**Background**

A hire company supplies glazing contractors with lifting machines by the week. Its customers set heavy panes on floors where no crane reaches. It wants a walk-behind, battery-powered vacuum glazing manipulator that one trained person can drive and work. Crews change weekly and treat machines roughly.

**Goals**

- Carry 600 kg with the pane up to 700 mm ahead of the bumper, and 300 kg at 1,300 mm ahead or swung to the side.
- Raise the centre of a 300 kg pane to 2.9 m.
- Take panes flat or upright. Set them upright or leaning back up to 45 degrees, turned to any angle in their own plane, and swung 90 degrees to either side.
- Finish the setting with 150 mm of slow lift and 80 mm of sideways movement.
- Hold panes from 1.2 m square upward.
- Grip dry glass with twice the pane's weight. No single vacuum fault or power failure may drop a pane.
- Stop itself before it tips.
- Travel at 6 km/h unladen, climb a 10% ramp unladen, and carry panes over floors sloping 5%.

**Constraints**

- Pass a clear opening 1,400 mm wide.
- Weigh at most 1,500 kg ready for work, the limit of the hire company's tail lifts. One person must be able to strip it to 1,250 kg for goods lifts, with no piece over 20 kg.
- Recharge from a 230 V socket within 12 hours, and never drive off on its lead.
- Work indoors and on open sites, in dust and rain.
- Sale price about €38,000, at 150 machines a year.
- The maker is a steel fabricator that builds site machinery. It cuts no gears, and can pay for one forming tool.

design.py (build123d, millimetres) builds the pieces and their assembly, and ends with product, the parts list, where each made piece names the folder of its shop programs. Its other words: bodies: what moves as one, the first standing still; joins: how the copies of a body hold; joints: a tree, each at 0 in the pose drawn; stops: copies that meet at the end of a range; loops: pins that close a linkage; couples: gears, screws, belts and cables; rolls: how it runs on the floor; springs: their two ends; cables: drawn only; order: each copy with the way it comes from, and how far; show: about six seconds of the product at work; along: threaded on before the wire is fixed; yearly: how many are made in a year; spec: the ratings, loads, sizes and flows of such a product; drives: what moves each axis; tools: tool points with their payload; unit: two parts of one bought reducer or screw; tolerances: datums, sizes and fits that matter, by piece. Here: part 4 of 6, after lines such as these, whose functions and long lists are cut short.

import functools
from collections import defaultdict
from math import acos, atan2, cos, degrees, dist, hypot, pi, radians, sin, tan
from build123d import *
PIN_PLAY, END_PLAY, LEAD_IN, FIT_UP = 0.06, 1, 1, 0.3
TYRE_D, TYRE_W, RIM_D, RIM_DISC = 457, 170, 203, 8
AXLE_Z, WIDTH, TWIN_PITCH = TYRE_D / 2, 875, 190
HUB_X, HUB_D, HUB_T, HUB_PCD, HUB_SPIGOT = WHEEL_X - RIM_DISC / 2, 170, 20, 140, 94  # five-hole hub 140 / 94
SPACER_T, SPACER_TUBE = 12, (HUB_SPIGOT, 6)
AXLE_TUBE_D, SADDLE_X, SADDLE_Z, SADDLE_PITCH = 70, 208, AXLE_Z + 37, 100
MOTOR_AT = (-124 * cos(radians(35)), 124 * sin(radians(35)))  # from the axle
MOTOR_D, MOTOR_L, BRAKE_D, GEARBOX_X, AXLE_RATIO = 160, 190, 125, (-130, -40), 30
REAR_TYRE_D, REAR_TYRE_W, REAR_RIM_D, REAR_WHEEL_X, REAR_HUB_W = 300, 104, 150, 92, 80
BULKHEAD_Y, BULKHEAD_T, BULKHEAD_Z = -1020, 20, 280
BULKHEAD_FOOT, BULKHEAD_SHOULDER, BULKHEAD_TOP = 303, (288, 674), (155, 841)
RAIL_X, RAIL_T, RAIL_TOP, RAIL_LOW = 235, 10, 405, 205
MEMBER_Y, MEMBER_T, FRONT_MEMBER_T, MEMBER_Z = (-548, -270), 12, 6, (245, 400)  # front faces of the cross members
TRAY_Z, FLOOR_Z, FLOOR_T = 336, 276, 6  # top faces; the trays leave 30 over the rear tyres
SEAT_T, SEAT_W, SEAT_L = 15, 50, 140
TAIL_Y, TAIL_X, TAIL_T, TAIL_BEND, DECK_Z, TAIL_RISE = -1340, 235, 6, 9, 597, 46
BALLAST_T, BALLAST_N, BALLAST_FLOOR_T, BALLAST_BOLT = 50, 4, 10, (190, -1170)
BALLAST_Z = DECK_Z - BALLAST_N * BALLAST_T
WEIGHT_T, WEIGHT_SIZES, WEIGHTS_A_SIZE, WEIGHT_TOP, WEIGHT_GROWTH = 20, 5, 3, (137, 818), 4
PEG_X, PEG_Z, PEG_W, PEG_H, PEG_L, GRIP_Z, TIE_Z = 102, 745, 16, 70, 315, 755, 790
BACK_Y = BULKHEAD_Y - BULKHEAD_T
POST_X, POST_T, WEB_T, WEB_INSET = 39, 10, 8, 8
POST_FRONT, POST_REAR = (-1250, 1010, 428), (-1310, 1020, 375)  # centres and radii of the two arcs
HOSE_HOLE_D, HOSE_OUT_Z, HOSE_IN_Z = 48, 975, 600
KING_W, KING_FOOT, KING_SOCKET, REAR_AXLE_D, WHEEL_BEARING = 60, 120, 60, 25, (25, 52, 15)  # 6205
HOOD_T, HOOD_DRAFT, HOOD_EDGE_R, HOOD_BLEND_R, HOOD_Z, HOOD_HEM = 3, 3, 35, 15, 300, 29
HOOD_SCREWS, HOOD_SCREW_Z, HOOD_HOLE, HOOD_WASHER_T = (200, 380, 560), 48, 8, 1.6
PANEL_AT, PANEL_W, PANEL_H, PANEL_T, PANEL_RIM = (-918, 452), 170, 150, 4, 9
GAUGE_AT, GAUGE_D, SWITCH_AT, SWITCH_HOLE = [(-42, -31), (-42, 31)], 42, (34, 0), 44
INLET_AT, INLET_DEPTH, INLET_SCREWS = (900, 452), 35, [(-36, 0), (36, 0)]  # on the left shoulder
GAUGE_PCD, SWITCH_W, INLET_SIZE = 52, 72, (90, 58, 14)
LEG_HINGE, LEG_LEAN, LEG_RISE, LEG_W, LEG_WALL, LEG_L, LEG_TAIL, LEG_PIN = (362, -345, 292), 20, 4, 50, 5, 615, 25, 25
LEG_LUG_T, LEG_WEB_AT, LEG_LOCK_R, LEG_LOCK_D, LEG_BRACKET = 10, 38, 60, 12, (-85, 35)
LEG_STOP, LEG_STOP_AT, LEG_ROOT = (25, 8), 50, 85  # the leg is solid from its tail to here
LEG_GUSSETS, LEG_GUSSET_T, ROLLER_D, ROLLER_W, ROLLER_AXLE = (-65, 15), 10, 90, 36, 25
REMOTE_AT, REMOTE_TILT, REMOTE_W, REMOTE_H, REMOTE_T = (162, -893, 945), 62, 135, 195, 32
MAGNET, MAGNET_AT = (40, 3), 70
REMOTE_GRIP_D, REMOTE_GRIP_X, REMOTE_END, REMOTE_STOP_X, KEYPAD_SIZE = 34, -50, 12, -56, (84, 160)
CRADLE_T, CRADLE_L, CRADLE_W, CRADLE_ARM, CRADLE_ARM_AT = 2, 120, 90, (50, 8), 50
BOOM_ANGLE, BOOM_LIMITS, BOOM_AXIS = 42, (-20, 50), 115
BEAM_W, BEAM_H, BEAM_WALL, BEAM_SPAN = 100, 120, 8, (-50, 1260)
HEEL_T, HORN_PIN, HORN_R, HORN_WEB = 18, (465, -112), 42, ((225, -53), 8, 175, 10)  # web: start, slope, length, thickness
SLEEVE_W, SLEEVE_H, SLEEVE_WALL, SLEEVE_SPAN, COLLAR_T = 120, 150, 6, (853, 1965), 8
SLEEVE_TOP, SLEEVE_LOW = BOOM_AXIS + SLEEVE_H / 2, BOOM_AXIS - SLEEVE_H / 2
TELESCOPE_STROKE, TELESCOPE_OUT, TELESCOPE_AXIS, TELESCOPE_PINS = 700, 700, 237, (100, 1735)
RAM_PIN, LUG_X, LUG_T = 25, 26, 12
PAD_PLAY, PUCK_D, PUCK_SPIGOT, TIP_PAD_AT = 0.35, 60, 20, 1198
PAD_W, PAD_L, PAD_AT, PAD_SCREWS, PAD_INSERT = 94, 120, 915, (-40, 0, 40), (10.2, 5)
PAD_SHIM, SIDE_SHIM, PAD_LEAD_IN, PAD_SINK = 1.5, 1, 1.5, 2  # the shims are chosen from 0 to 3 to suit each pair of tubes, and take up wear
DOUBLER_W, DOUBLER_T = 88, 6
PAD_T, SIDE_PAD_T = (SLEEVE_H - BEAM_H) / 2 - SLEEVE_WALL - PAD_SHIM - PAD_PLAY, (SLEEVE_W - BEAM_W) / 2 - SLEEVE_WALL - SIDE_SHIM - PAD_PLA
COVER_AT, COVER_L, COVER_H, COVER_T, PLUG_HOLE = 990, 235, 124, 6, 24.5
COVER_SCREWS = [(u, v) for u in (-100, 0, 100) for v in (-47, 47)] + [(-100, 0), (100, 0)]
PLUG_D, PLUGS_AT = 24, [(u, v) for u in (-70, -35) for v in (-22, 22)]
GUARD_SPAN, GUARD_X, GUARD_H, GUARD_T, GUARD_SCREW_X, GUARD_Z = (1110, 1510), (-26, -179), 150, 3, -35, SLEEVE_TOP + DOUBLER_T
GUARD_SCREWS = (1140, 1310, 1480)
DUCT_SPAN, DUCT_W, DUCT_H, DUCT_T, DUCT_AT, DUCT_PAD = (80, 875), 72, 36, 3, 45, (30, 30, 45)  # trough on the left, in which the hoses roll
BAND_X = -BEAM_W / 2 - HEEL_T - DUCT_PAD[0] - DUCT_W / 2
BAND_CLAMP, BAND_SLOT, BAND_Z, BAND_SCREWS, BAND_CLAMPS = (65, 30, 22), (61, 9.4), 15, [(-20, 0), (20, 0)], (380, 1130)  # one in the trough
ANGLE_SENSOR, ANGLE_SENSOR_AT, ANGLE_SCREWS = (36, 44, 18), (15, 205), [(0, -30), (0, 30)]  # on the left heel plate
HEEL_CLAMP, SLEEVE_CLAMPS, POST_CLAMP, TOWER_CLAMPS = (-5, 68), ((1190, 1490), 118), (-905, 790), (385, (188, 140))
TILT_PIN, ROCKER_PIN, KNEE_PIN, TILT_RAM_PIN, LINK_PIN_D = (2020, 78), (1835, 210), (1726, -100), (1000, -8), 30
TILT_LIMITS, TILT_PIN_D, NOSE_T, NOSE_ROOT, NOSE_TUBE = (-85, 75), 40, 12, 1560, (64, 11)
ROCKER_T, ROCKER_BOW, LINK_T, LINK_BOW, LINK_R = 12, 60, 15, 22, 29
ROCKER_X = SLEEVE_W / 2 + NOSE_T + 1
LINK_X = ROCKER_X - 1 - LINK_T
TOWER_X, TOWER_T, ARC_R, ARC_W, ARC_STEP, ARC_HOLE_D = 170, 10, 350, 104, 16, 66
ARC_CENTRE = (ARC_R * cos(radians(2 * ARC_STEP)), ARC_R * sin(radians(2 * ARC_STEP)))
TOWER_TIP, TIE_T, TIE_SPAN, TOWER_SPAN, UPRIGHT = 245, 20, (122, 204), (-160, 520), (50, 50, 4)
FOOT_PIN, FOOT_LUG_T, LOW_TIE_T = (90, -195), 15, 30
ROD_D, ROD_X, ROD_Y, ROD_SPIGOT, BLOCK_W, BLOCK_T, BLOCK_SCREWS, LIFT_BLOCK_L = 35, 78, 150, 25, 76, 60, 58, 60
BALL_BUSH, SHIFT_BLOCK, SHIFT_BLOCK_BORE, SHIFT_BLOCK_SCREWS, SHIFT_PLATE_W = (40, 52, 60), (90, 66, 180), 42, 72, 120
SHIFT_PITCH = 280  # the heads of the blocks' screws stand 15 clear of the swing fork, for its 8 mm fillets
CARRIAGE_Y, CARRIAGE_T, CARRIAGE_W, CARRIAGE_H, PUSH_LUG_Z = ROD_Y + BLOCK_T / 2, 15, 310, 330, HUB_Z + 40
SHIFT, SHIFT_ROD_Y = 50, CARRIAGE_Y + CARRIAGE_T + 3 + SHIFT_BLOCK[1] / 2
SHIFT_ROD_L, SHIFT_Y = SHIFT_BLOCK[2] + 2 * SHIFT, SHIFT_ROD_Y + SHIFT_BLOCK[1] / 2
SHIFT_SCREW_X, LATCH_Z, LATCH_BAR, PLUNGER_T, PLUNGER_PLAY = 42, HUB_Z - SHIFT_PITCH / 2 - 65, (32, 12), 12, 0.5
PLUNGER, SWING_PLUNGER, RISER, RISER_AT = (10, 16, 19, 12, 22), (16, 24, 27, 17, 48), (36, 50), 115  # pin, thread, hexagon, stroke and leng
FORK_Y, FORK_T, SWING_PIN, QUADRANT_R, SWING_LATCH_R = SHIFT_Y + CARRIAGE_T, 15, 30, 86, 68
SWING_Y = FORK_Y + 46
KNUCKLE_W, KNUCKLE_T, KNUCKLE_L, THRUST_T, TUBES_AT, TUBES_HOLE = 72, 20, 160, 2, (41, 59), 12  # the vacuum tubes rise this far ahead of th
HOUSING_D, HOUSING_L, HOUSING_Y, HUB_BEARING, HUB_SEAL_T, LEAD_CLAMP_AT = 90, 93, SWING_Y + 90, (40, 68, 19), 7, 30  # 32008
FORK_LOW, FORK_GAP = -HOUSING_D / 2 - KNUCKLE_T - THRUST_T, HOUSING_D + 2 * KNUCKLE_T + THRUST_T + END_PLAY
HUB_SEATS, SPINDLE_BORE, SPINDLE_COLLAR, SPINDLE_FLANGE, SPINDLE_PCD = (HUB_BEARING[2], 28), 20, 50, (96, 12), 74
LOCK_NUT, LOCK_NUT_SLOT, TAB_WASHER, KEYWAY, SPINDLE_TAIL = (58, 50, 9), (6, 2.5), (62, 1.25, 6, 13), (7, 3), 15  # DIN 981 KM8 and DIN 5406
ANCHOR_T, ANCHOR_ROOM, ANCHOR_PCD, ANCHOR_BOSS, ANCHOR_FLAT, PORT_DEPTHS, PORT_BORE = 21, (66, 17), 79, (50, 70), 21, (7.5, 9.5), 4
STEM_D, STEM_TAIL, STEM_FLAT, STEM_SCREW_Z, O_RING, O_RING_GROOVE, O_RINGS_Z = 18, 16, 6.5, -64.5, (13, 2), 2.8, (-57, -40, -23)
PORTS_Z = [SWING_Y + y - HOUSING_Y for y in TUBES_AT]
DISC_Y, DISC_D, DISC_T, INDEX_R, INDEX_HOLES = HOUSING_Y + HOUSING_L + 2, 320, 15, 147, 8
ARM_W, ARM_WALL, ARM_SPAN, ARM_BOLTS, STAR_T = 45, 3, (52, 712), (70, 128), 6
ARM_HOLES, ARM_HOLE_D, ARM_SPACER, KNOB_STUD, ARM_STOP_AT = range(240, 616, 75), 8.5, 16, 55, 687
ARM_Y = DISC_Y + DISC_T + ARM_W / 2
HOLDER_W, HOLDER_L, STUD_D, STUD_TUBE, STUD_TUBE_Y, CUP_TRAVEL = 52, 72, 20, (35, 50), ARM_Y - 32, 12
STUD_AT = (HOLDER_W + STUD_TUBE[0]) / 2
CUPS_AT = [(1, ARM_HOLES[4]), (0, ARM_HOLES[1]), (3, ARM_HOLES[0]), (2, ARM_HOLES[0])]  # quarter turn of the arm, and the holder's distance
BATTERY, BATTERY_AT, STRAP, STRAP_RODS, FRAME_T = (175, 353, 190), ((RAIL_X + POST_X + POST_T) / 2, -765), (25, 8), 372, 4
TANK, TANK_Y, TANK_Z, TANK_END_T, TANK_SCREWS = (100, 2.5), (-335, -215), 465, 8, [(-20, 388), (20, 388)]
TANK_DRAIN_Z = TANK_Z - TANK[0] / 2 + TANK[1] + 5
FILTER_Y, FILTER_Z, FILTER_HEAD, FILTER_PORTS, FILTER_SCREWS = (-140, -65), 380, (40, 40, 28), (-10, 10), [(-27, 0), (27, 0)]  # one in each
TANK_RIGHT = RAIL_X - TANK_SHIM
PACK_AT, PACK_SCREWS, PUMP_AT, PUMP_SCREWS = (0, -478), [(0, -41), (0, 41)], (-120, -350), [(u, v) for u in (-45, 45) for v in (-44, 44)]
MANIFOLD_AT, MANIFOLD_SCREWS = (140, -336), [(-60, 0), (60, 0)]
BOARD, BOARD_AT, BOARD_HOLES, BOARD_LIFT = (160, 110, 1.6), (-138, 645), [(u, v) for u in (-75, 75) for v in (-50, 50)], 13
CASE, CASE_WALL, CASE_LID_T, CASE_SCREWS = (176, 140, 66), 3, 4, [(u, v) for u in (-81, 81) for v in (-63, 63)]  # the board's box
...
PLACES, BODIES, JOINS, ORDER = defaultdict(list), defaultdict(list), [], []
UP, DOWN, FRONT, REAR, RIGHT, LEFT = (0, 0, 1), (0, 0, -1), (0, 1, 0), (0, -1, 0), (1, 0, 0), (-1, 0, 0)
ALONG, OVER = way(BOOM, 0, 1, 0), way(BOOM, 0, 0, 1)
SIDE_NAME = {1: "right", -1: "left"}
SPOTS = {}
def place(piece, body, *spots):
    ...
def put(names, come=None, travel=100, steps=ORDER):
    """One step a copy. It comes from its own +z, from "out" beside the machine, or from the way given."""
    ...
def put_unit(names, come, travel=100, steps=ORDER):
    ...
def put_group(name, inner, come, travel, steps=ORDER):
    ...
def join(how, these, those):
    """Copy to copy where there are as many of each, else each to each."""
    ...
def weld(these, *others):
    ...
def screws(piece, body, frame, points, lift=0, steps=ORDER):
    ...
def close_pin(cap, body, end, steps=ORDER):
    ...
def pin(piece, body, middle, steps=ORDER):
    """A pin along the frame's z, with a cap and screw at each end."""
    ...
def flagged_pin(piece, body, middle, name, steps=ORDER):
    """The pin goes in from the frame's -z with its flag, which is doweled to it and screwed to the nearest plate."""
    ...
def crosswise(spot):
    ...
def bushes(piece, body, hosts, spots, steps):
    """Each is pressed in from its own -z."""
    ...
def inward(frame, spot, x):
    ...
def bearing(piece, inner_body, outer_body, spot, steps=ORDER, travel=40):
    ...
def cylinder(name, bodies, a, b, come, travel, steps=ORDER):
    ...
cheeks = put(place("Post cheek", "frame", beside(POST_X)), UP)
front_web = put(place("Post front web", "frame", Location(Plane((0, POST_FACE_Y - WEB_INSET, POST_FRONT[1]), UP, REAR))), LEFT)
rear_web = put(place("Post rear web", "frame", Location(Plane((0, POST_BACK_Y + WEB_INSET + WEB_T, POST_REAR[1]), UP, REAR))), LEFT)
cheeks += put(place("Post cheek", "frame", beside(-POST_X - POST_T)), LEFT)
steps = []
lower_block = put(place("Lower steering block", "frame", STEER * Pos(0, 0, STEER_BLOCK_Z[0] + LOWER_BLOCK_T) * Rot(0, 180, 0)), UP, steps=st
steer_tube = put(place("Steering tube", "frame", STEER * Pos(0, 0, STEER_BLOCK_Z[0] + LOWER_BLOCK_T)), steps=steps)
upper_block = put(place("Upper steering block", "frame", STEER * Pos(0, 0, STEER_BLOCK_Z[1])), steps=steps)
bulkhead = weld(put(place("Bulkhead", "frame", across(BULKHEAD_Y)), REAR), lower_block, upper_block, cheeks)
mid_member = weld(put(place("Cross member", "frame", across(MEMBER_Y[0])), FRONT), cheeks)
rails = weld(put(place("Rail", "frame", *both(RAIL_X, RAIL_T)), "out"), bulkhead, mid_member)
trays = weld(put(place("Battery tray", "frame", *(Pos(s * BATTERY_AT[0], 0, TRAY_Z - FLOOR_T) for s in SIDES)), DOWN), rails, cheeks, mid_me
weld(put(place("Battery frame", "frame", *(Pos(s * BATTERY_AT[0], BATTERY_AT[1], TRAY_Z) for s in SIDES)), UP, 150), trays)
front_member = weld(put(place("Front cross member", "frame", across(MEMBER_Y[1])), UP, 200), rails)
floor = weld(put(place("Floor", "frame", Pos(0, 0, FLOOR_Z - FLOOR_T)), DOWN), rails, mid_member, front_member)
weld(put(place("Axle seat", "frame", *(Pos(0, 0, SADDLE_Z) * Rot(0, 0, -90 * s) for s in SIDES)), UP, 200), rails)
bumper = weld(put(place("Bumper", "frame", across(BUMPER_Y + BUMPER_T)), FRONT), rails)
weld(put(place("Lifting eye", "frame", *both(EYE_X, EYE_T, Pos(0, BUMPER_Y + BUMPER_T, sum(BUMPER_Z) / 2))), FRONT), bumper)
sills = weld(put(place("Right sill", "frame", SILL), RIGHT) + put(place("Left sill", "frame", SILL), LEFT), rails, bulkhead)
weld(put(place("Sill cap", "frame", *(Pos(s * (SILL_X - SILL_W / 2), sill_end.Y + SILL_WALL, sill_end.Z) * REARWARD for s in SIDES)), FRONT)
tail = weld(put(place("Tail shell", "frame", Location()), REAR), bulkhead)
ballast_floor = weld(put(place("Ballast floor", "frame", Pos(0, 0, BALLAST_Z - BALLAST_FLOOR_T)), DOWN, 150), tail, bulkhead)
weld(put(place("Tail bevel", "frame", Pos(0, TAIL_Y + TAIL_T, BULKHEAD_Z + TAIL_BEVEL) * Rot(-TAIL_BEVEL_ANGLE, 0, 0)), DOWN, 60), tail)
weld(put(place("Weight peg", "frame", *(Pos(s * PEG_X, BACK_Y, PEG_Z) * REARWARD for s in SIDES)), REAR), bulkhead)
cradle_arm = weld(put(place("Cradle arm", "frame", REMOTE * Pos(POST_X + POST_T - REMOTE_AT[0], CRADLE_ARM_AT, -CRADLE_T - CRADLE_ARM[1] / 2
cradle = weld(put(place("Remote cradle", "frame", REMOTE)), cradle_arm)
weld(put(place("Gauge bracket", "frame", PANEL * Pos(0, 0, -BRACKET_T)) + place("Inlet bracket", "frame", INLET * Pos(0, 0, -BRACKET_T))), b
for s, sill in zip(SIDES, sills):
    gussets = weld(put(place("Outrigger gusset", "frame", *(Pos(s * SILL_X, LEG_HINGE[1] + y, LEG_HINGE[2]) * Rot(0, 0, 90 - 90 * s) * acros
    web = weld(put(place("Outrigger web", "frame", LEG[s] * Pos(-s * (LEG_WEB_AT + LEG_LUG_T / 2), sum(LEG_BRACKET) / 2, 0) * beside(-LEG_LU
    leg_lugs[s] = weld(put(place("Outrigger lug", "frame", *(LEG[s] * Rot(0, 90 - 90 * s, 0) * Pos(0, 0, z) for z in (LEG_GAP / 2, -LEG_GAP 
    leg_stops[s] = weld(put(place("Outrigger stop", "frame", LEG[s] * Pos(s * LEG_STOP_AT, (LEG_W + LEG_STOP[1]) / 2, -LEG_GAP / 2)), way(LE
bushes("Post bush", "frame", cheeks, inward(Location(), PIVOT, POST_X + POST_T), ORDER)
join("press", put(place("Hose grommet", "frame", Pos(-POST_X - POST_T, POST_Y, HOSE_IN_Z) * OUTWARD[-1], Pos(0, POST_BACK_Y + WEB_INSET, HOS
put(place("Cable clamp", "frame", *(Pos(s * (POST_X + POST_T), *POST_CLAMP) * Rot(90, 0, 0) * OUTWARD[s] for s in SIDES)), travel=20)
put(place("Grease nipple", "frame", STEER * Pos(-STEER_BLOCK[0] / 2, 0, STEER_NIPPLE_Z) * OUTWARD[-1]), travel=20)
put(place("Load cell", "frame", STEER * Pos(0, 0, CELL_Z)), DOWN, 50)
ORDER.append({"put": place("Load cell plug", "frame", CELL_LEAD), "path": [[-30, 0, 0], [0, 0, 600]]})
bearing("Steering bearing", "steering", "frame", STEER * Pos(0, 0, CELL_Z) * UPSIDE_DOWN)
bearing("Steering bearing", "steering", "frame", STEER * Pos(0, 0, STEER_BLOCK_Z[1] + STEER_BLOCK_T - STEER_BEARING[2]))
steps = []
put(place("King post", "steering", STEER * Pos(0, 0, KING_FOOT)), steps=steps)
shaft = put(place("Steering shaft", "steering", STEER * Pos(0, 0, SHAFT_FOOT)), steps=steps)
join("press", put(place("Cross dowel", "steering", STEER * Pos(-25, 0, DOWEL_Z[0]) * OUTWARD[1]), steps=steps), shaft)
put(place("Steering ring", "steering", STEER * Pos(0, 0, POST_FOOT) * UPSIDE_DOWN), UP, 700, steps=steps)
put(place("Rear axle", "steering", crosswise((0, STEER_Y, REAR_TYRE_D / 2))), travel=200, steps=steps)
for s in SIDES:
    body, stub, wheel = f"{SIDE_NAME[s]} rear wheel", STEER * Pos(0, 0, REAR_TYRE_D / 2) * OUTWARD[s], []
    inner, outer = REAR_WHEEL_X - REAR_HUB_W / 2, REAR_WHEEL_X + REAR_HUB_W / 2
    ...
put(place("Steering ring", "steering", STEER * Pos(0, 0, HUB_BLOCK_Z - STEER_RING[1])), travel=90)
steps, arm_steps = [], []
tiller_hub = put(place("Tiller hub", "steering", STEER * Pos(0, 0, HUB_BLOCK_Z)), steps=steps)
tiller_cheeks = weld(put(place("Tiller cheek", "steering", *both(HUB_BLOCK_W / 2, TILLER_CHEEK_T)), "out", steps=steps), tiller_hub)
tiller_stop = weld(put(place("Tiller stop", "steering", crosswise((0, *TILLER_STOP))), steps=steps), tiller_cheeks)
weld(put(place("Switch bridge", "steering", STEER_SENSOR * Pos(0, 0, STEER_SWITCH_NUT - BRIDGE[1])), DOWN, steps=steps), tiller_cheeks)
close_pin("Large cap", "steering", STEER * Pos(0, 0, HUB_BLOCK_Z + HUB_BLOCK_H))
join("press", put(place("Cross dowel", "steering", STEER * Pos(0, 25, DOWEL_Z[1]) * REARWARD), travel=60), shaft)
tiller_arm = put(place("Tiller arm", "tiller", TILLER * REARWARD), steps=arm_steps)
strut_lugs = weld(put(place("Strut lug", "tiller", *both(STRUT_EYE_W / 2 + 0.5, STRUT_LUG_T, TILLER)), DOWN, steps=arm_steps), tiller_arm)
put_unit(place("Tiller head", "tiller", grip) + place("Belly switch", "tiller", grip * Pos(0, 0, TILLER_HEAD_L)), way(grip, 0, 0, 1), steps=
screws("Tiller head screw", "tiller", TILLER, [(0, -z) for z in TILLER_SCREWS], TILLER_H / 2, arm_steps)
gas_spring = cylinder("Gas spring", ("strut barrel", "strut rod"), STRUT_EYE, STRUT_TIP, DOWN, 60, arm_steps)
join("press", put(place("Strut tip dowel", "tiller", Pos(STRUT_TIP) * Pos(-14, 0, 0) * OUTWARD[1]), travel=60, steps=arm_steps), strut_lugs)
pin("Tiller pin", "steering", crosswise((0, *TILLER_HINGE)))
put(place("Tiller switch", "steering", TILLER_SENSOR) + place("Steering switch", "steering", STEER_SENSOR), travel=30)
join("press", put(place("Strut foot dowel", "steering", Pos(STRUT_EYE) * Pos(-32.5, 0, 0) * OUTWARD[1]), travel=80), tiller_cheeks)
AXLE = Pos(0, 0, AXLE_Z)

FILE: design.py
motor = AXLE * beside(GEARBOX_X[1]) * Pos(*MOTOR_AT)
half_shafts = [place(f"{SIDE_NAME[s].title()} half-shaft", f"{SIDE_NAME[s]} wheels", AXLE * OUTWARD[s])[0] for s in SIDES]
stator, rotor = place("Drive motor stator", "frame", motor), place("Drive motor rotor", "drive rotor", motor)
put_unit(place("Axle housing", "frame", AXLE * beside(0)) + stator + rotor + place("Parking brake", "frame", motor * Pos(0, 0, MOTOR_L)) + half_shafts, DOWN, 250)
screws("Saddle bolt, thread lock", "frame", Location(), [(s * SADDLE_X, u * SADDLE_PITCH / 2) for s in SIDES for u in SIDES], SADDLE_Z + SEAT_T)

# Under the hood
WALL = lambda x, z: Pos(x, BULKHEAD_Y, z) * FORWARD
for name, (spot, _) in BOXES.items():
    put(place(name, "frame", WALL(*spot)), travel=60 if spot[1] > TRAY_Z + BATTERY[2] else 220)
    screw = "Sounder screw, nylon patch" if name == "Sounder" else "Unit screw, thread lock"  # no liquid lock on the sounder's ABS case
    put(place(screw, "frame", *(WALL(*p) * Pos(0, 0, BOX_FLANGE_T) for p in box_screws(name))), travel=60)
put(place("Earth stud", "frame", WALL(*EARTH_AT)), travel=30)
BATTERIES = {s: Pos(s * BATTERY_AT[0], BATTERY_AT[1], TRAY_Z) * Rot(0, 0, 90 - 90 * s) for s in SIDES}
STRAP_ROD_L, STRAP_ENDS = 217, [(0, s * STRAP_RODS / 2) for s in SIDES]
for spot in BATTERIES.values():
    screws("Strap rod, thread lock", "frame", spot, STRAP_ENDS, STRAP_ROD_L - FLOOR_T)
PACK, PUMP, MANIFOLD = (Pos(*at, FLOOR_Z) for at in (PACK_AT, PUMP_AT, MANIFOLD_AT))
steps, pump_motor = [], PACK * Pos(-50, 0, PUMP_AXIS) * OUTWARD[-1]
put(place("Gear pump with tank", "frame", PACK), steps=steps)
put(place("Pump motor", "frame", pump_motor), steps=steps)
screws("Motor screw, thread lock", "frame", pump_motor, MOTOR_SCREWS, 10, steps)
put(place("Valve bank", "frame", PACK * Pos(0, 0, PACK_H)), steps=steps)
screws("Valve screw, thread lock", "frame", PACK, VALVE_SCREWS, PACK_H + VALVES_H, steps)
put_group("power pack", steps, UP, 200)
screws("Pack bolt, thread lock", "frame", PACK * UPSIDE_DOWN, PACK_SCREWS, FLOOR_T)
put(place("Vacuum pump", "frame", PUMP), travel=200)
screws("Foot screw, thread lock", "frame", PUMP, PUMP_SCREWS, 4)
put(place("Vacuum filter", "frame", PUMP * Pos(40, 0, 96) * OUTWARD[1]), travel=20)
put(place("Vacuum valve block", "frame", MANIFOLD), travel=200)
screws("Foot screw, thread lock", "frame", MANIFOLD, MANIFOLD_SCREWS, 6)
screws("Vacuum switch", "frame", MANIFOLD, VACUUM_SWITCHES, MANIFOLD_H)
screws("Pump switch", "frame", MANIFOLD, TANK_SWITCHES, MANIFOLD_H)
FILTERS = [Pos(0, y, FILTER_Z) * beside(-RAIL_X) for y in FILTER_Y]
for spot in FILTERS:
    put(place("Cup line filter", "frame", spot), UP, 100)
    screws("Unit screw, thread lock", "frame", spot, FILTER_SCREWS, BOX_FLANGE_T)
for k, y in enumerate(TANK_Y):
    steps = []
    shell = put(place("Vacuum tank", "frame", Pos(TANK_END_T - RAIL_X, y, TANK_Z) * OUTWARD[1]), steps=steps)
    weld(put(place("Tank end", "frame", *(Pos(0, y, 0) * beside(x) for x in (TANK_RIGHT - TANK_END_T, -RAIL_X))), "out", steps=steps), shell)
    for s, x, piece in zip(SIDES, (TANK_RIGHT, -RAIL_X), ("Tank fitting", "Tank check valve")):
        put(place(piece, "frame", Pos(x, y, TANK_Z) * OUTWARD[s]), travel=20, steps=steps)
    put_group(f"tank {k + 1}", steps, UP, 100)
    put(place("Tank screw, thread lock", "frame", *(Pos(-RAIL_X - RAIL_T, y + u, z) * OUTWARD[-1] for u, z in TANK_SCREWS)), travel=40)
    put(place("Tank shim", "frame", Pos(0, y, 0) * beside(TANK_RIGHT)), UP, 35)
    put(place("Tank screw, thread lock", "frame", *(Pos(RAIL_X + RAIL_T, y + u, z) * OUTWARD[1] for u, z in TANK_SCREWS)), travel=40)
    put(place("Tank drain plug", "frame", Pos(TANK_RIGHT, y, TANK_DRAIN_Z) * OUTWARD[1], Pos(-RAIL_X, y, TANK_DRAIN_Z) * OUTWARD[-1]), travel=20)
for side, spot in BATTERIES.items():
    ORDER.append({"put": place("Battery", "frame", spot), "path": [[0, 0, 100], [side * 280, 0, 0]]})
    put(place("Battery strap", "frame", spot * Pos(0, 0, BATTERY[2])), travel=40)
    put(place("Strap nut", "frame", *(spot * Pos(*p, BATTERY[2] + STRAP[1]) for p in STRAP_ENDS)), travel=30)
CONTROL, steps = WALL(*BOARD_AT) * Rot(0, 0, 180), []
put(place("Control box", "frame", CONTROL), steps=steps)
put(place("Cable entry plate", "frame", CONTROL), DOWN, 20, steps)
screws("Unit screw, thread lock", "frame", CONTROL * Location(Plane.XZ.offset(CASE[1] / 2)), ENTRY_SCREWS, ENTRY_RIM, steps)
put_group("control box", steps, FRONT, 80)
screws("Unit screw, thread lock", "frame", CONTROL, CASE_EARS, BOX_FLANGE_T)
put(place("Main board", "frame", CONTROL * Pos(0, 0, BOARD_LIFT)), travel=60)
screws("Small screw", "frame", CONTROL, BOARD_HOLES, BOARD_LIFT + BOARD[2])
put(place("Control box lid", "frame", CONTROL * Pos(0, 0, CASE[2])), travel=30)  # it carries no lead
screws("Unit screw, thread lock", "frame", CONTROL, CASE_SCREWS, CASE[2] + CASE_LID_T)
lift_ram = cylinder("Lift cylinder", ("lift barrel", "lift rod"), LIFT_EYE, HORN, HORN - LIFT_EYE, 400)
flagged_pin("Lift foot pin", "frame", Pos(LIFT_EYE) * beside(0), "lift foot")

front_tyres = {}
for s in SIDES:
    body, hub, steps = f"{SIDE_NAME[s]} wheels", AXLE * OUTWARD[s] * Pos(0, 0, HUB_X), []
    twin = hub * Pos(0, 0, TWIN_PITCH) * Rot(0, 0, 36)
    front_tyres[s] = put_unit(place("Front tyre", body, hub * Pos(0, 0, RIM_DISC / 2)) + place("Front rim", body, hub * Pos(0, 0, RIM_DISC / 2)), (s, 0, 0), 200)
    tube = put(place("Twin spacer tube", body, hub * Pos(0, 0, RIM_DISC + 5)), steps=steps)
    weld(put(place("Twin spacer inner flange", body, hub * Pos(0, 0, RIM_DISC)), (-s, 0, 0), steps=steps), tube)
    weld(put(place("Twin spacer outer flange", body, hub * Pos(0, 0, TWIN_PITCH - SPACER_T)), steps=steps), tube)
    put_group(f"{SIDE_NAME[s]} twin spacer", steps, (s, 0, 0), 120)
    put(place("Hub bolt, thread lock", body, *(hub * Pos(*p, RIM_DISC + SPACER_T) for p in ring(HUB_PCD, 5))), travel=220)
    put_unit(place("Front tyre", body, twin * Pos(0, 0, RIM_DISC / 2)) + place("Front rim", body, twin * Pos(0, 0, RIM_DISC / 2)), (s, 0, 0), 200)
    screws("Twin wheel bolt, thread lock", body, twin, ring(HUB_PCD, 5), RIM_DISC)

# Ballast and loose weights
slabs = place("Ballast slab", "frame", *(Pos(0, 0, BALLAST_Z + k * BALLAST_T) for k in range(BALLAST_N - 1))) + place("Top ballast slab", "frame", Pos(0, 0, DECK_Z - BALLAST_T))
ORDER += [{"put": [slab], "path": [[0, 0, DECK_Z + TAIL_RISE + 5 - SPOTS[slab].position.Z], [0, -350, 0]]} for slab in slabs]
screws("Ballast bolt, thread lock", "frame", Pos(0, 0, BALLAST_Z) * Rot(0, 180, 0), BALLAST_BOLTS, BALLAST_FLOOR_T)

for k in range(WEIGHT_SIZES * WEIGHTS_A_SIZE):
    put(place(f"Counterweight {'EDCBA'[k // WEIGHTS_A_SIZE]}", "frame", across(BACK_Y - k * WEIGHT_T)), REAR, 320)
TIE_ROD_L = 360
tie = Pos(0, TAIL_Y, TIE_Z) * REARWARD
put(place("Weight rod, thread lock", "frame", tie * Pos(0, 0, TIE_ROD_L + TAIL_Y - BULKHEAD_Y + 2)), travel=350)
put(place("Weight washer", "frame", tie), travel=40)
put(place("Weight nut", "frame", tie * Pos(0, 0, 2.5)), travel=40)

# Outriggers
legs, lock_pins = {}, {}
for s in SIDES:
    body, end, steps = f"{SIDE_NAME[s]} outrigger", LEG[s] * REARWARD * Pos(0, 0, LEG_L), []
    legs[s] = put(place("Outrigger root", body, LEG[s] * REARWARD), steps=steps)
    tube = weld(put(place("Outrigger leg", body, LEG[s] * REARWARD), steps=steps), legs[s])
    weld(put(place("Roller stub", body, end), steps=steps), tube)
    put(place("Outrigger roller", f"{SIDE_NAME[s]} roller", end * Pos(0, 0, 8 + END_PLAY / 2)), steps=steps)
    close_pin("Medium cap", body, end * Pos(0, 0, 8 + ROLLER_W + END_PLAY), steps)
    put_group(body, steps, way(LEG[s], s, 0, 0), 130)
    pin("Leg pin", "frame", LEG[s])
    lock_pins[s] = put(place("Lock pin", f"{SIDE_NAME[s]} lock pin", LEG[s] * Pos(0, -LEG_LOCK_R, LEG_GAP / 2 + LEG_LUG_T)))

# Boom: the inner beam, and the sleeve that slides over it
boom_steps, steps = [], []
SECTION = BOOM * Pos(0, 0, BOOM_AXIS)
beam = put(place("Beam", "boom", SECTION * FORWARD), steps=boom_steps)
heels = put(place("Heel plate", "boom", BOOM * beside(BEAM_W / 2)), RIGHT, steps=boom_steps)
heel_back = put(place("Heel back", "boom", BOOM), LEFT, steps=boom_steps)
horn_web = put(place("Horn web", "boom", BOOM * Pos(0, *HORN_WEB[0]) * Rot(-90 - HORN_WEB[1], 0, 0)), LEFT, steps=boom_steps)
heels += put(place("Heel plate", "boom", BOOM * beside(-BEAM_W / 2 - HEEL_T)), LEFT, steps=boom_steps)
weld(heels, beam, heel_back, horn_web)
duct_pad = weld(put(place("Duct pad", "boom", BOOM * Pos(BAND_X + (DUCT_W + DUCT_PAD[0]) / 2, DUCT_SPAN[0], DUCT_AT + DUCT_H - DUCT_PAD[1] / 2) * FORWARD), LEFT, steps=boom_steps), heels[1:])
weld(put(place("Hose duct", "boom", BOOM), LEFT, steps=boom_steps), duct_pad)


def band_clamp(body, spot, wall, steps):
    put(place("Band clamp", body, spot), travel=45, steps=steps)
    screws("Band screw, thread lock", body, spot * UPSIDE_DOWN, BAND_SCREWS, wall, steps)


BAND_ENDS = [BOOM * Pos(BAND_X, BAND_CLAMPS[0], DUCT_AT + DUCT_T), BOOM * Pos(BAND_X, BAND_CLAMPS[1], GUARD_Z) * Rot(0, 180, 0)]
band_clamp("boom", BAND_ENDS[0], DUCT_T, boom_steps)
for turn in (0, 180):
    face = SECTION * Pos(0, TIP_PAD_AT, 0) * Rot(0, turn, 0) * Pos(0, 0, BEAM_H / 2)
    put(place("Pad shim", "boom", face) + place("Tip pad", "boom", face * Pos(0, 0, PAD_SHIM)), travel=20, steps=boom_steps)
    screws("Tip pad screw, thread lock", "boom", face, PAD_HOLES, PAD_SHIM + PAD_T - PAD_SINK, boom_steps)
for s in SIDES:
    face = SECTION * Pos(s * BEAM_W / 2, TIP_PAD_AT, 0) * OUTWARD[s]
    join("press", put(place("Side shim", "boom", face) + place("Beam side pad", "boom", face * Pos(0, 0, SIDE_SHIM)), travel=20, steps=boom_steps)[1:], beam)
sleeve = put(place("Sleeve", "sleeve", SECTION * FORWARD), steps=steps)
collar = weld(put(place("Sleeve collar", "sleeve", BOOM * across(SLEEVE_SPAN[0])), -ALONG, steps=steps), sleeve)
mouth_doubler = weld(put(place("Mouth doubler", "sleeve", BOOM * Pos(0, 0, SLEEVE_LOW - DOUBLER_T)), -OVER, steps=steps), sleeve, collar)
weld(put(place("Top doubler", "sleeve", BOOM * Pos(0, 0, SLEEVE_TOP)), OVER, steps=steps), sleeve)
weld(put(place("Tilt lug", "sleeve", *both(LUG_X, LUG_T, BOOM)), -OVER, steps=steps), mouth_doubler, collar)
weld(put(place("Telescope lug", "sleeve", *both(LUG_X, LUG_T, BOOM)), OVER, steps=steps), sleeve)
noses = weld(put(place("Nose cheek", "sleeve", *both(SLEEVE_W / 2, NOSE_T, BOOM)), "out", steps=steps), sleeve)
nose_tube = weld(put(place("Nose tube", "sleeve", crosswise(HEAD.position)), travel=260, steps=steps), noses)
bushes("Tilt bush", "sleeve", nose_tube, inward(BOOM, TILT_PIN, NOSE_TUBE_L / 2), steps)
bushes("Rocker bush", "sleeve", noses, inward(BOOM, ROCKER_PIN, SLEEVE_W / 2 + NOSE_T), steps)
put_group("sleeve", steps, ALONG, 450, boom_steps)
for turn in (0, 180):
    face = SECTION * Pos(0, PAD_AT, 0) * Rot(0, turn, 0)
    steps, spot = [], face * Pos(0, 0, BEAM_H / 2 + PAD_PLAY)
    pad = put(place("Slide pad", "sleeve", spot), steps=steps)
    join("press", screws("Pad insert", "sleeve", spot, PAD_HOLES, PAD_T - PAD_INSERT[1], steps), pad)
    put_group(f"slide pad {turn}", steps, -ALONG, 160, boom_steps)
    put(place("Pad shim", "sleeve", spot * Pos(0, 0, PAD_T)), -ALONG, 160, boom_steps)
    screws("Pad screw, thread lock", "sleeve", face, PAD_HOLES, SLEEVE_H / 2, boom_steps)
for s in SIDES:
    face = SECTION * Pos(0, COVER_AT, 0) * Rot(0, 90 - 90 * s, 0) * beside(SLEEVE_W / 2)
    screws("Plug pad", "sleeve", face, PLUGS_AT, -SLEEVE_WALL - SIDE_PAD_T - SIDE_SHIM, boom_steps)
    screws("Plug shim", "sleeve", face, PLUGS_AT, -SIDE_SHIM, boom_steps)
    put(place("Pad cover", "sleeve", face), travel=12, steps=boom_steps)
    screws("Cover screw, thread lock", "sleeve", face, COVER_SCREWS, COVER_T, boom_steps)
put(place("Hose clamp", "boom", BOOM * Pos(-BEAM_W / 2 - HEEL_T, *HEEL_CLAMP) * OUTWARD[-1]), travel=20, steps=boom_steps)
INCLINOMETER = BOOM * Pos(-BEAM_W / 2 - HEEL_T, *ANGLE_SENSOR_AT) * OUTWARD[-1]
put(place("Boom angle sensor", "boom", INCLINOMETER), travel=20, steps=boom_steps)
screws("Unit screw, thread lock", "boom", INCLINOMETER, ANGLE_SCREWS, BOX_FLANGE_T, boom_steps)
put(place("Low hose clamp", "sleeve", *(BOOM * Pos(-SLEEVE_W / 2, s, SLEEVE_CLAMPS[1]) * OUTWARD[-1] for s in SLEEVE_CLAMPS[0])), travel=20, steps=boom_steps)
steps = []
put(place("Hose guard", "sleeve", BOOM), steps=steps)
band_clamp("sleeve", BAND_ENDS[1], GUARD_T, steps)
put_group("hose guard", steps, OVER, 200, boom_steps)
screws("Guard screw, thread lock", "sleeve", BOOM, [(GUARD_SCREW_X, s) for s in GUARD_SCREWS], GUARD_Z + GUARD_T, boom_steps)
telescope_eyes = [point(BOOM, 0, s, TELESCOPE_AXIS) for s in TELESCOPE_PINS]
telescope_ram = cylinder("Telescope cylinder", ("boom", "sleeve"), *telescope_eyes, OVER, 100, boom_steps)
pin("Telescope pin", "boom", crosswise(telescope_eyes[0]), boom_steps)
pin("Lug pin", "sleeve", crosswise(telescope_eyes[1]), boom_steps)
put_group("boom", boom_steps, OVER, 200)
flagged_pin("Boom pin", "boom", BOOM * beside(0), "pivot")
flagged_pin("Boom pin", "boom", BOOM * Pos(0, *HORN_PIN) * beside(0), "horn")

# Head: tower, fine-lift carriage and side shift
head_steps, carriage_steps, shift_steps = [], [], []
low_tie = put(place("Lower tower tie", "tower", HEAD * Pos(0, sum(TIE_SPAN) / 2, TOWER_SPAN[0] - LOW_TIE_T / 2) * beside(0)), UP, steps=head_steps)
uprights = weld(put(place("Tower upright", "tower", *(HEAD * Pos(s * (TOWER_X - UPRIGHT[0] / 2), ROD_Y, TOWER_SPAN[0]) for s in SIDES)), steps=head_steps), low_tie)
top_tie = weld(put(place("Tower tie", "tower", HEAD * Pos(0, 0, TOWER_SPAN[1])), steps=head_steps), uprights)
weld(put(place("Tower plate", "tower", *both(TOWER_X, TOWER_T, HEAD)), "out", steps=head_steps), low_tie, top_tie, uprights)
foot_lugs = weld(put(place("Foot lug", "tower", *both(LINK_X - END_PLAY - FOOT_LUG_T, FOOT_LUG_T, HEAD)), DOWN, steps=head_steps), low_tie)
bushes("Link bush", "tower", foot_lugs, inward(HEAD, FOOT_PIN, LINK_X - END_PLAY), head_steps)
TOWER_HOSES = [HEAD * Pos(-TOWER_X, *polar(TOWER_CLAMPS[0], a, ARC_CENTRE)) * Rot(a - 90, 0, 0) for a in TOWER_CLAMPS[1]]
put(place("Hose clamp", "tower", *(spot * OUTWARD[1] for spot in TOWER_HOSES)), travel=20, steps=head_steps)
fine_ram = put_unit(place("Fine lift barrel", "tower", HEAD * Pos(0, ROD_Y, TOWER_SPAN[0])) + place("Fine lift rod", "carriage", HEAD * Pos(0, ROD_Y, PUSH_LUG_Z)), REAR, 150, head_steps)
screws("Lower tie screw, thread lock", "tower", HEAD * Rot(0, 180, 0), [(0, ROD_Y)], LOW_TIE_T - TOWER_SPAN[0], head_steps)

carriage = put(place("Carriage plate", "carriage", HUB * across(CARRIAGE_Y + CARRIAGE_T)), steps=carriage_steps)
weld(put(place("Push lug", "carriage", HEAD * Pos(0, 0, PUSH_LUG_Z)), REAR, steps=carriage_steps), carriage)
rod_holders = weld(put(place("Rod holder", "carriage", *both(SHIFT_ROD_L / 2, CARRIAGE_T, HUB)), FRONT, steps=carriage_steps), carriage)
latch_bar = weld(put(place("Latch bar", "carriage", HEAD * Pos(0, 0, LATCH_Z) * across(SHIFT_Y - 1.5)), FRONT, steps=carriage_steps), rod_holders)


def guide_block(piece, bush, body, spot, length, nipple, steps):
    names = put(place(piece, body, spot), steps=steps)
    bushes(bush, body, names, [spot * turn * Pos(0, 0, -length / 2) for turn in (Location(), UPSIDE_DOWN)], steps)
    put(place("Grease nipple", body, spot * nipple), travel=20, steps=steps)
    return names


shift_blocks = []
for s in SIDES:
    steps, spot = [], HUB * Pos(0, SHIFT_ROD_Y, s * SHIFT_PITCH / 2) * OUTWARD[s]
    shift_blocks += guide_block("Shift block", "Ball bush", "shift", spot, SHIFT_BLOCK[2], Pos(SHIFT_BLOCK[0] / 2, 0, 0) * OUTWARD[1], steps)
    put_group(f"shift block {s}", steps, FRONT, 100, carriage_steps)
    pin("Shift rod", "carriage", spot, carriage_steps)
for k, (x, z) in enumerate(LIFT_BLOCKS):
    steps, spot = [], HUB * Pos(x, ROD_Y, z)
    guide_block("Lift block", "Guide bush", "carriage", spot, LIFT_BLOCK_L, Pos(0, -BLOCK_T / 2, 0) * REARWARD, steps)
    put_group(f"lift block {k + 1}", steps, REAR, 60, carriage_steps)
    put(place("Block screw, thread lock", "carriage", *(spot * REARWARD * Pos(*p, BLOCK_T / 2) for p in LIFT_BLOCK_SCREWS)), travel=90, steps=carriage_steps)
put_group("carriage", carriage_steps, FRONT, 150, head_steps)
screws("Rod screw, thread lock", "carriage", HEAD, [(0, ROD_Y)], PUSH_LUG_Z + CARRIAGE_T, head_steps)
for s in SIDES:  # the ties are reamed in line, and the blocks' screws are tightened once the carriage runs on both rods
    foot = HEAD * Pos(s * ROD_X, ROD_Y, TOWER_SPAN[0])
    put(place("Lift rod", "tower", foot), travel=LIFT_ROD_L + LOW_TIE_T + 10, steps=head_steps)
    for end in (foot * Pos(0, 0, -LOW_TIE_T) * UPSIDE_DOWN, foot * Pos(0, 0, LIFT_ROD_L)):
        close_pin("Medium cap", "tower", end, head_steps)

SWING = HUB * Pos(0, SWING_Y, 0)
shift_plate = put(place("Shift plate", "shift", HUB * across(FORK_Y)), steps=shift_steps)
quadrant = weld(put(place("Swing quadrant", "shift", SWING * Pos(0, 0, FORK_LOW - FORK_T)), FRONT, steps=shift_steps), shift_plate)
weld(put(place("Swing lug", "shift", SWING * Pos(0, 0, FORK_LOW + FORK_GAP)), FRONT, steps=shift_steps), shift_plate)
put_group("swing fork", shift_steps, FRONT, 60, head_steps)
put(place("Shift plate screw, thread lock", "shift", *(HUB * Pos(x, FORK_Y, z) * FORWARD for x, z in SHIFT_SCREWS)), travel=50, steps=head_steps)
PLUNGERS = {"shift": HEAD * Pos(0, FORK_Y, LATCH_Z) * FORWARD, "swing": SWING * Pos(0, SWING_LATCH_R, SWING_LATCH_Z - PLUNGER_T) * UPSIDE_DOWN, "rotation": HUB * Pos(0, LATCH_PLATE_Y, -INDEX_R) * REARWARD}
plungers = {}


def plunger(name, body, steps):
    spot, kind = PLUNGERS[name], "Swing" if name == "swing" else "Index"
    plungers[name] = put_unit(place(f"{kind} plunger body", body, spot) + place(f"{kind} plunger pin", f"{name} plunger", spot), way(spot, 0, 0, 1), 40, steps)


plunger("shift", "shift", head_steps)

# Swing knuckle and rotation hub
steps = []
SPINDLE = HUB * Pos(0, HOUSING_Y, 0) * FORWARD
housing = put(place("Hub housing", "swing", SPINDLE), steps=steps)
knuckle_plates = weld(put(place("Knuckle plate", "swing", SWING * Pos(0, 0, HOUSING_D / 2)), UP, steps=steps) + put(place("Knuckle plate", "swing", SWING * Pos(0, 0, -HOUSING_D / 2 - KNUCKLE_T)), DOWN, steps=steps), housing)
latch_plate = weld(put(place("Latch plate", "swing", HUB * across(LATCH_PLATE_Y + PLUNGER_T)), FRONT, steps=steps), housing)
riser = weld(put(place("Latch riser", "swing", SWING * Pos(0, RISER_AT - RISER[1] / 2, SWING_LATCH_Z + RISER_H / 2) * FORWARD), DOWN, steps=steps), knuckle_plates[1:])
weld(put(place("Latch arm", "swing", SWING * Pos(0, 0, SWING_LATCH_Z - PLUNGER_T)), DOWN, steps=steps), latch_plate, riser)
bushes("Swing bush", "swing", knuckle_plates, [SWING * turn * Pos(0, 0, -HOUSING_D / 2 - KNUCKLE_T) for turn in (UPSIDE_DOWN, Location())], steps)
put(place("Grease nipple", "swing", SPINDLE * Pos(HOUSING_D / 2, 0, HOUSING_L / 2) * OUTWARD[1]), travel=20, steps=steps)
bearing("Hub bearing", "cross", "swing", SPINDLE * Pos(0, 0, HUB_SEATS[0]) * UPSIDE_DOWN, steps, 140)
bearing("Hub bearing", "cross", "swing", SPINDLE * Pos(0, 0, HOUSING_L - HUB_SEATS[1]), steps)
join("press", put(place("Hub seal", "swing", SPINDLE * Pos(0, 0, HOUSING_L - HUB_SEAL_T)), travel=20, steps=steps), housing)
hub_steps = []
disc = put(place("Index disc", "cross", HUB * across(DISC_Y + DISC_T)), steps=hub_steps)
put(place("Spindle", "cross", SPINDLE), travel=160, steps=hub_steps)
screws("Spindle screw, thread lock", "cross", SPINDLE, ring(SPINDLE_PCD, 8, 22.5), DISC_Y + DISC_T + SPINDLE_FLANGE[1] - HOUSING_Y, hub_steps)
put_group("spindle", hub_steps, FRONT, 150, steps)
put(place("Tab washer", "cross", SPINDLE * UPSIDE_DOWN) + place("Spindle nut", "cross", SPINDLE * UPSIDE_DOWN * Pos(0, 0, TAB_WASHER[1])), travel=150, steps=steps)
hub_steps, SWIVEL_INLETS = [], [SPINDLE * Pos(0, -ANCHOR_FLAT, z) * REARWARD for z in PORTS_Z]
put(place("Swivel anchor", "swing", SPINDLE), steps=hub_steps)
put(place("Swivel fitting", "swing", *SWIVEL_INLETS), travel=20, steps=hub_steps)
put_group("swivel anchor", hub_steps, REAR, 140, steps)
put(place("Anchor screw, thread lock", "swing", *(SPINDLE * Pos(*p, -ANCHOR_T) * UPSIDE_DOWN for p in ANCHOR_SCREWS)), travel=120, steps=steps)
LEAD_HOLDER = SPINDLE * Pos(-HOUSING_D / 2, 0, LEAD_CLAMP_AT) * OUTWARD[-1]
put(place("Lead clamp", "swing", LEAD_HOLDER), travel=20, steps=steps)
plunger("rotation", "swing", steps)
put(place("Thrust washer", "shift", SWING * Pos(0, 0, FORK_LOW)), FRONT, 80, head_steps)
put_group("knuckle", steps, FRONT, 150, head_steps)
flagged_pin("Swing pin", "shift", SWING * Pos(0, 0, FORK_LOW + FORK_GAP / 2) * Rot(0, 180, 0), "swing", head_steps)
plunger("swing", "swing", head_steps)
put_group("head", head_steps, ALONG, 200)
flagged_pin("Tilt pin", "tower", HEAD * beside(0), "tilt")

# Tilt linkage
tilt_ram = cylinder("Tilt cylinder", ("tilt barrel", "tilt rod"), TILT_EYE, KNEE, -OVER, 100)
pin("Lug pin", "sleeve", crosswise(TILT_EYE))
put(place("Link pin", "links", crosswise(FOOT)), travel=150)
for s, x in zip(SIDES, (LINK_X, -LINK_X - LINK_T)):
    steps, spot = [], between(KNEE, FOOT, x)
    link = put(place("Tilt link", "links", spot), steps=steps)
    bushes("Link bush", "links", link, [spot], steps)
    put_group(f"{SIDE_NAME[s]} link", steps, (s, 0, 0), 20)
for spot in inward(HEAD, FOOT_PIN, LINK_X + LINK_T):
    close_pin("Medium cap", "links", spot * UPSIDE_DOWN)
put(place("Rocker pin", "rockers", crosswise(ROCKER_EYE), crosswise(KNEE)), travel=180)
put(place("Rocker", "rockers", between(ROCKER_EYE, KNEE, ROCKER_X), between(ROCKER_EYE, KNEE, -ROCKER_X - ROCKER_T)), "out", 20)
for spot in (*inward(BOOM, ROCKER_PIN, ROCKER_X + ROCKER_T), *inward(BOOM, KNEE_PIN, ROCKER_X + ROCKER_T)):
    close_pin("Medium cap", "rockers", spot * UPSIDE_DOWN)

# The cross and its cups
ARMS = [HUB * Pos(0, ARM_Y, 0) * Rot(0, 90 - 90 * k, 0) for k in range(4)]
TURNED = (0, 3)  # arms whose cups lie on the other side
put(place("Cup arm", "cross", *(arm * Rot(0, 0, 180 * (k in TURNED)) for k, arm in enumerate(ARMS))), FRONT)
screws("Arm spacer", "cross", HUB * FORWARD, ARM_BOLT_RING, DISC_Y + DISC_T)  # a little shorter than the arm is deep: the bolts clamp the tube and cannot crush it
put(place("Star plate", "cross", HUB * across(SWIVEL_Y)), FRONT)
screws("Arm bolt, thread lock", "cross", HUB * FORWARD, ARM_BOLT_RING, SWIVEL_Y)
SWIVEL = HUB * Pos(0, SWIVEL_Y, 0) * FORWARD
put_unit(place("Vacuum swivel body", "cross", SWIVEL) + place("Vacuum swivel stem", "swing", SPINDLE) + place("Swivel O-ring", "swing", *(SPINDLE * Pos(0, 0, z) for z in O_RINGS_Z)), FRONT, 280)
screws("Foot screw, thread lock", "cross", SWIVEL, SWIVEL_SCREWS, 5)
put(place("Stem screw, thread lock", "swing", SPINDLE * Pos(STEM_FLAT + 16, 0, STEM_SCREW_Z) * OUTWARD[1]), travel=30)
STUDS, cups = [], []

for n, (k, reach) in enumerate(CUPS_AT, 1):
    steps, holder = [], ARMS[k] * Pos(0, 0, reach) * Rot(0, 180 * (k in TURNED), 0)
    stud = holder * Pos(STUD_AT, STUD_TUBE_Y - ARM_Y, 0) * FORWARD
    holder_sleeve = put(place("Holder sleeve", "cross", holder), steps=steps)
    stud_tube = weld(put(place("Stud tube", "cross", stud), way(holder, 1, 0, 0), steps=steps), holder_sleeve)
    weld(put(place("Weld nut", "cross", holder * Pos(-HOLDER_W / 2, 0, 0) * OUTWARD[-1]), steps=steps), holder_sleeve)
    spring = put(place("Cup spring", "cross", stud * Pos(0, 0, STUD_TUBE[1])), steps=steps)
    cup_stud = put(place("Cup stud", f"cup {n}", stud), travel=120, steps=steps)
    close_pin("Small cap", f"cup {n}", stud * UPSIDE_DOWN, steps)
    cups.append(dict(tube=stud_tube[0], stud=cup_stud[0], cap=f"Small cap-{len(PLACES['Small cap'])}", spring=spring[0]))
    put_group(f"holder {n}", steps, way(ARMS[k], 0, 0, 1), ARM_SPAN[1] - reach + HOLDER_L)
    put(place("Star knob", "cross", holder * Pos(ARM_W / 2 - ARM_WALL, 0, 0) * OUTWARD[-1]), travel=KNOB_STUD + 5)
    put_unit(place("Suction cup plate", f"cup {n}", stud * Pos(0, 0, CUP_SEAT)) + place("Suction cup seal", f"cup {n}", stud * Pos(0, 0, CUP_SEAT)), FRONT)
    join("press", put(place("Arm plug", "cross", ARMS[k] * Pos(0, 0, ARM_SPAN[1])), travel=30), [f"Cup arm-{k + 1}"])
    put(place("Arm stop screw, thread lock", "cross", PLACES["Cup arm"][k] * Pos(-ARM_W / 2, 0, ARM_STOP_AT) * OUTWARD[-1]), travel=20)
    STUDS.append(stud)

steps = []
remote = (place("Remote control case", "frame", REMOTE) + place("Remote keypad", "frame", REMOTE * KEYPAD)
          + place("Remote end cap", "frame", REMOTE * Pos(0, REMOTE_END, REMOTE_T / 2) * REARWARD, REMOTE * Pos(0, REMOTE_H - REMOTE_END, REMOTE_T / 2) * FORWARD)
          + place("Emergency stop button", "frame", REMOTE * Pos(REMOTE_STOP_X, REMOTE_H + REMOTE_END, REMOTE_T / 2) * FORWARD))
put_unit(remote, way(REMOTE, 0, 0, 1), steps=steps)
magnet = put(place("Remote magnet", "frame", REMOTE * Pos(0, MAGNET_AT, 0)), way(REMOTE, 0, 0, -1), 10, steps)
put_group("remote control", steps, way(REMOTE, 0, 0, 1), 60)
join("glue", magnet, remote[:1])
join("magnet", magnet, cradle)

# Gauge plate and inlet are wired on the chassis; the hood carries nothing, and is lifted nose first and drawn off forward over the wheels
steps = []
put(place("Gauge plate", "frame", PANEL), steps=steps)
screws("Vacuum gauge", "frame", PANEL, GAUGE_AT, PANEL_T, steps)
put_unit(place("Main switch", "frame", PANEL * Pos(*SWITCH_AT, PANEL_T)) + place("Main switch key", "frame", PANEL * Pos(*SWITCH_AT, PANEL_T + 8)), SHOULDER[1].z_dir, steps=steps)
screws("Small screw", "frame", PANEL, GAUGE_SCREWS + SWITCH_SCREWS, PANEL_T + 2, steps)
put_group("gauge plate", steps, SHOULDER[1].z_dir, 80)
screws("Panel screw", "frame", PANEL, PANEL_SCREWS, PANEL_T)
put_unit(place("Charging inlet", "frame", INLET) + place("Inlet lid", "frame", INLET * Pos(0, 0, INLET_SIZE[2] - PANEL_T)), SHOULDER[-1].z_dir, 60)
screws("Panel screw", "frame", INLET, INLET_SCREWS, PANEL_T)
ORDER.append({"put": place("Hood", "frame", Location()), "turn": {"at": (0, BULKHEAD_Y - 680, BULKHEAD_TOP[1]), "axis": RIGHT, "angle": 6}, "path": [[0, 1500, 300]]})
for piece, lift in (("Hood washer", HOOD_T), ("Hood screw", HOOD_T + HOOD_WASHER_T)):
    put(place(piece, "frame", *(SILL * hood_screw(s, along) * Pos(0, 0, lift) for s in SIDES for along in HOOD_SCREWS)), travel=30)


def copies(piece, shape):
    return [spot * shape for spot in PLACES[piece]]


if __name__ == "__main__":
    assembly = Compound(children=[
        *copies("Post cheek", make_post_cheek()),  # Post cheek
        *copies("Post front web", make_post_web(*FRONT_WEB)),  # Post front web
        *copies("Post rear web", make_post_web(*REAR_WEB, HOSE_OUT_Z - POST_REAR[1])),  # Post rear web
        *copies("Lower steering block", make_steering_block(True)),  # Lower steering block
        *copies("Upper steering block", make_steering_block(False)),  # Upper steering block
        *copies("Steering tube", make_steering_tube()),  # Steering tube
        *copies("Bulkhead", make_bulkhead()),  # Bulkhead
        *copies("Cross member", make_cross_member(MEMBER_T)),  # Cross member
        *copies("Front cross member", make_cross_member(FRONT_MEMBER_T)),  # Front cross member
        *copies("Rail", make_rail()),  # Rail
        *copies("Battery tray", make_battery_tray()),  # Battery tray
        *copies("Battery frame", make_battery_frame()),  # Battery frame
        *copies("Floor", make_floor()),  # Floor
        *copies("Axle seat", make_axle_seat()),  # Axle seat
        *copies("Bumper", make_bumper()),  # Bumper
        *copies("Lifting eye", make_lifting_eye()),  # Lifting eye
        *copies("Right sill", make_sill(1)),  # Right sill
        *copies("Left sill", make_sill(-1)),  # Left sill
        *copies("Sill cap", make_sill_cap()),  # Sill cap
        *copies("Tail shell", make_tail_shell()),  # Tail shell
        *copies("Tail bevel", make_tail_bevel()),  # Tail bevel
        *copies("Ballast floor", make_ballast_floor()),  # Ballast floor
        *copies("Weight peg", make_bar(PEG_W, PEG_H, PEG_L)),  # Weight peg
        *copies("Cradle arm", make_bar(*CRADLE_ARM, REMOTE_AT[0] + CRADLE_W / 2 - POST_X - POST_T - 6)),  # Cradle arm
        *copies("Remote cradle", make_cradle()),  # Remote cradle
        *copies("Gauge bracket", make_gauge_bracket()),  # Gauge bracket
        *copies("Inlet bracket", make_inlet_bracket()),  # Inlet bracket
        *copies("Outrigger gusset", make_leg_gusset()),  # Outrigger gusset
        *copies("Outrigger web", make_leg_web()),  # Outrigger web
        *copies("Outrigger stop", make_bar(*LEG_STOP, LEG_GAP)),  # Outrigger stop
        *copies("Outrigger lug", make_leg_lug()),  # Outrigger lug
        *copies("King post", make_king_post()),  # King post
        *copies("Steering shaft", make_steering_shaft()),  # Steering shaft
        *copies("Steering ring", make_steering_ring()),  # Steering ring
        *copies("Axle spacer", make_ring(32, REAR_AXLE_D + 0.2, REAR_WHEEL_X - (REAR_HUB_W + KING_W) / 2)),  # Axle spacer
        *copies("Bearing spacer", make_ring(32, REAR_AXLE_D + 0.2, REAR_HUB_W - 2 * WHEEL_BEARING[2])),  # Bearing spacer
        *copies("Boom pin", make_pin("Boom pin")),  # Boom pin
        *copies("Lift foot pin", make_pin("Lift foot pin")),  # Lift foot pin
        *copies("Telescope pin", make_pin("Telescope pin")),  # Telescope pin
        *copies("Lug pin", make_pin("Lug pin")),  # Lug pin
        *copies("Rocker pin", make_shouldered_pin("Rocker pin", ROCKER_X)),  # Rocker pin
        *copies("Link pin", make_shouldered_pin("Link pin", LINK_X)),  # Link pin
        *copies("Tilt pin", make_pin("Tilt pin")),  # Tilt pin
        *copies("Swing pin", make_pin("Swing pin")),  # Swing pin
        *copies("Tiller pin", make_pin("Tiller pin")),  # Tiller pin
        *copies("Leg pin", make_pin("Leg pin")),  # Leg pin
        *copies("Rear axle", make_pin("Rear axle")),  # Rear axle
        *copies("Small cap", make_cap("Small cap")),  # Small cap
        *copies("Medium cap", make_cap("Medium cap")),  # Medium cap
        *copies("Large cap", make_cap("Large cap")),  # Large cap
        *copies("Rear cap", make_cap("Rear cap")),  # Rear cap
        *copies("Pin flag", make_pin_flag()),  # Pin flag
        *copies("Tiller hub", make_tiller_hub()),  # Tiller hub
        *copies("Tiller cheek", make_tiller_cheek()),  # Tiller cheek
        *copies("Tiller stop", make_tiller_stop()),  # Tiller stop
        *copies("Switch bridge", make_switch_bridge()),  # Switch bridge
        *copies("Tiller arm", make_tiller_arm()),  # Tiller arm
        *copies("Strut lug", make_strut_lug()),  # Strut lug
        *copies("Main board", make_main_board()),  # Main board
        *copies("Vacuum tank", make_vacuum_tank()),  # Vacuum tank
        *copies("Tank end", make_tank_end()),  # Tank end
        *copies("Tank shim", make_tank_shim()),  # Tank shim
        *copies("Battery strap", make_battery_strap()),  # Battery strap
        *copies("Hood", make_hood()),  # Hood
        *copies("Gauge plate", make_gauge_plate()),  # Gauge plate
        *copies("Twin spacer tube", make_tube(*SPACER_TUBE, TWIN_PITCH - 6)),  # Twin spacer tube
        *copies("Twin spacer inner flange", make_spacer_flange(False)),  # Twin spacer inner flange
        *copies("Twin spacer outer flange", make_spacer_flange(True)),  # Twin spacer outer flange
        *copies("Ballast slab", make_ballast(False)),  # Ballast slab
        *copies("Top ballast slab", make_ballast(True)),  # Top ballast slab
        *copies("Counterweight A", make_weight(0)),  # Counterweight A
        *copies("Counterweight B", make_weight(1)),  # Counterweight B
        *copies("Counterweight C", make_weight(2)),  # Counterweight C
        *copies("Counterweight D", make_weight(3)),  # Counterweight D
        *copies("Counterweight E", make_weight(4)),  # Counterweight E
        *copies("Outrigger root", make_leg_root()),  # Outrigger root
        *copies("Outrigger leg", make_leg()),  # Outrigger leg
        *copies("Roller stub", make_roller_stub()),  # Roller stub
        *copies("Outrigger roller", make_roller()),  # Outrigger roller
        *copies("Beam", make_beam()),  # Beam
        *copies("Heel plate", make_heel_plate()),  # Heel plate

        *copies("Heel back", make_heel_back()),  # Heel back
        *copies("Horn web", make_bar(BEAM_W, HORN_WEB[3], HORN_WEB[2])),  # Horn web
        *copies("Duct pad", make_bar(*DUCT_PAD)),  # Duct pad
        *copies("Hose duct", make_hose_duct()),  # Hose duct
        *copies("Beam side pad", make_puck()),  # Beam side pad
        *copies("Plug pad", make_plug_pad()),  # Plug pad
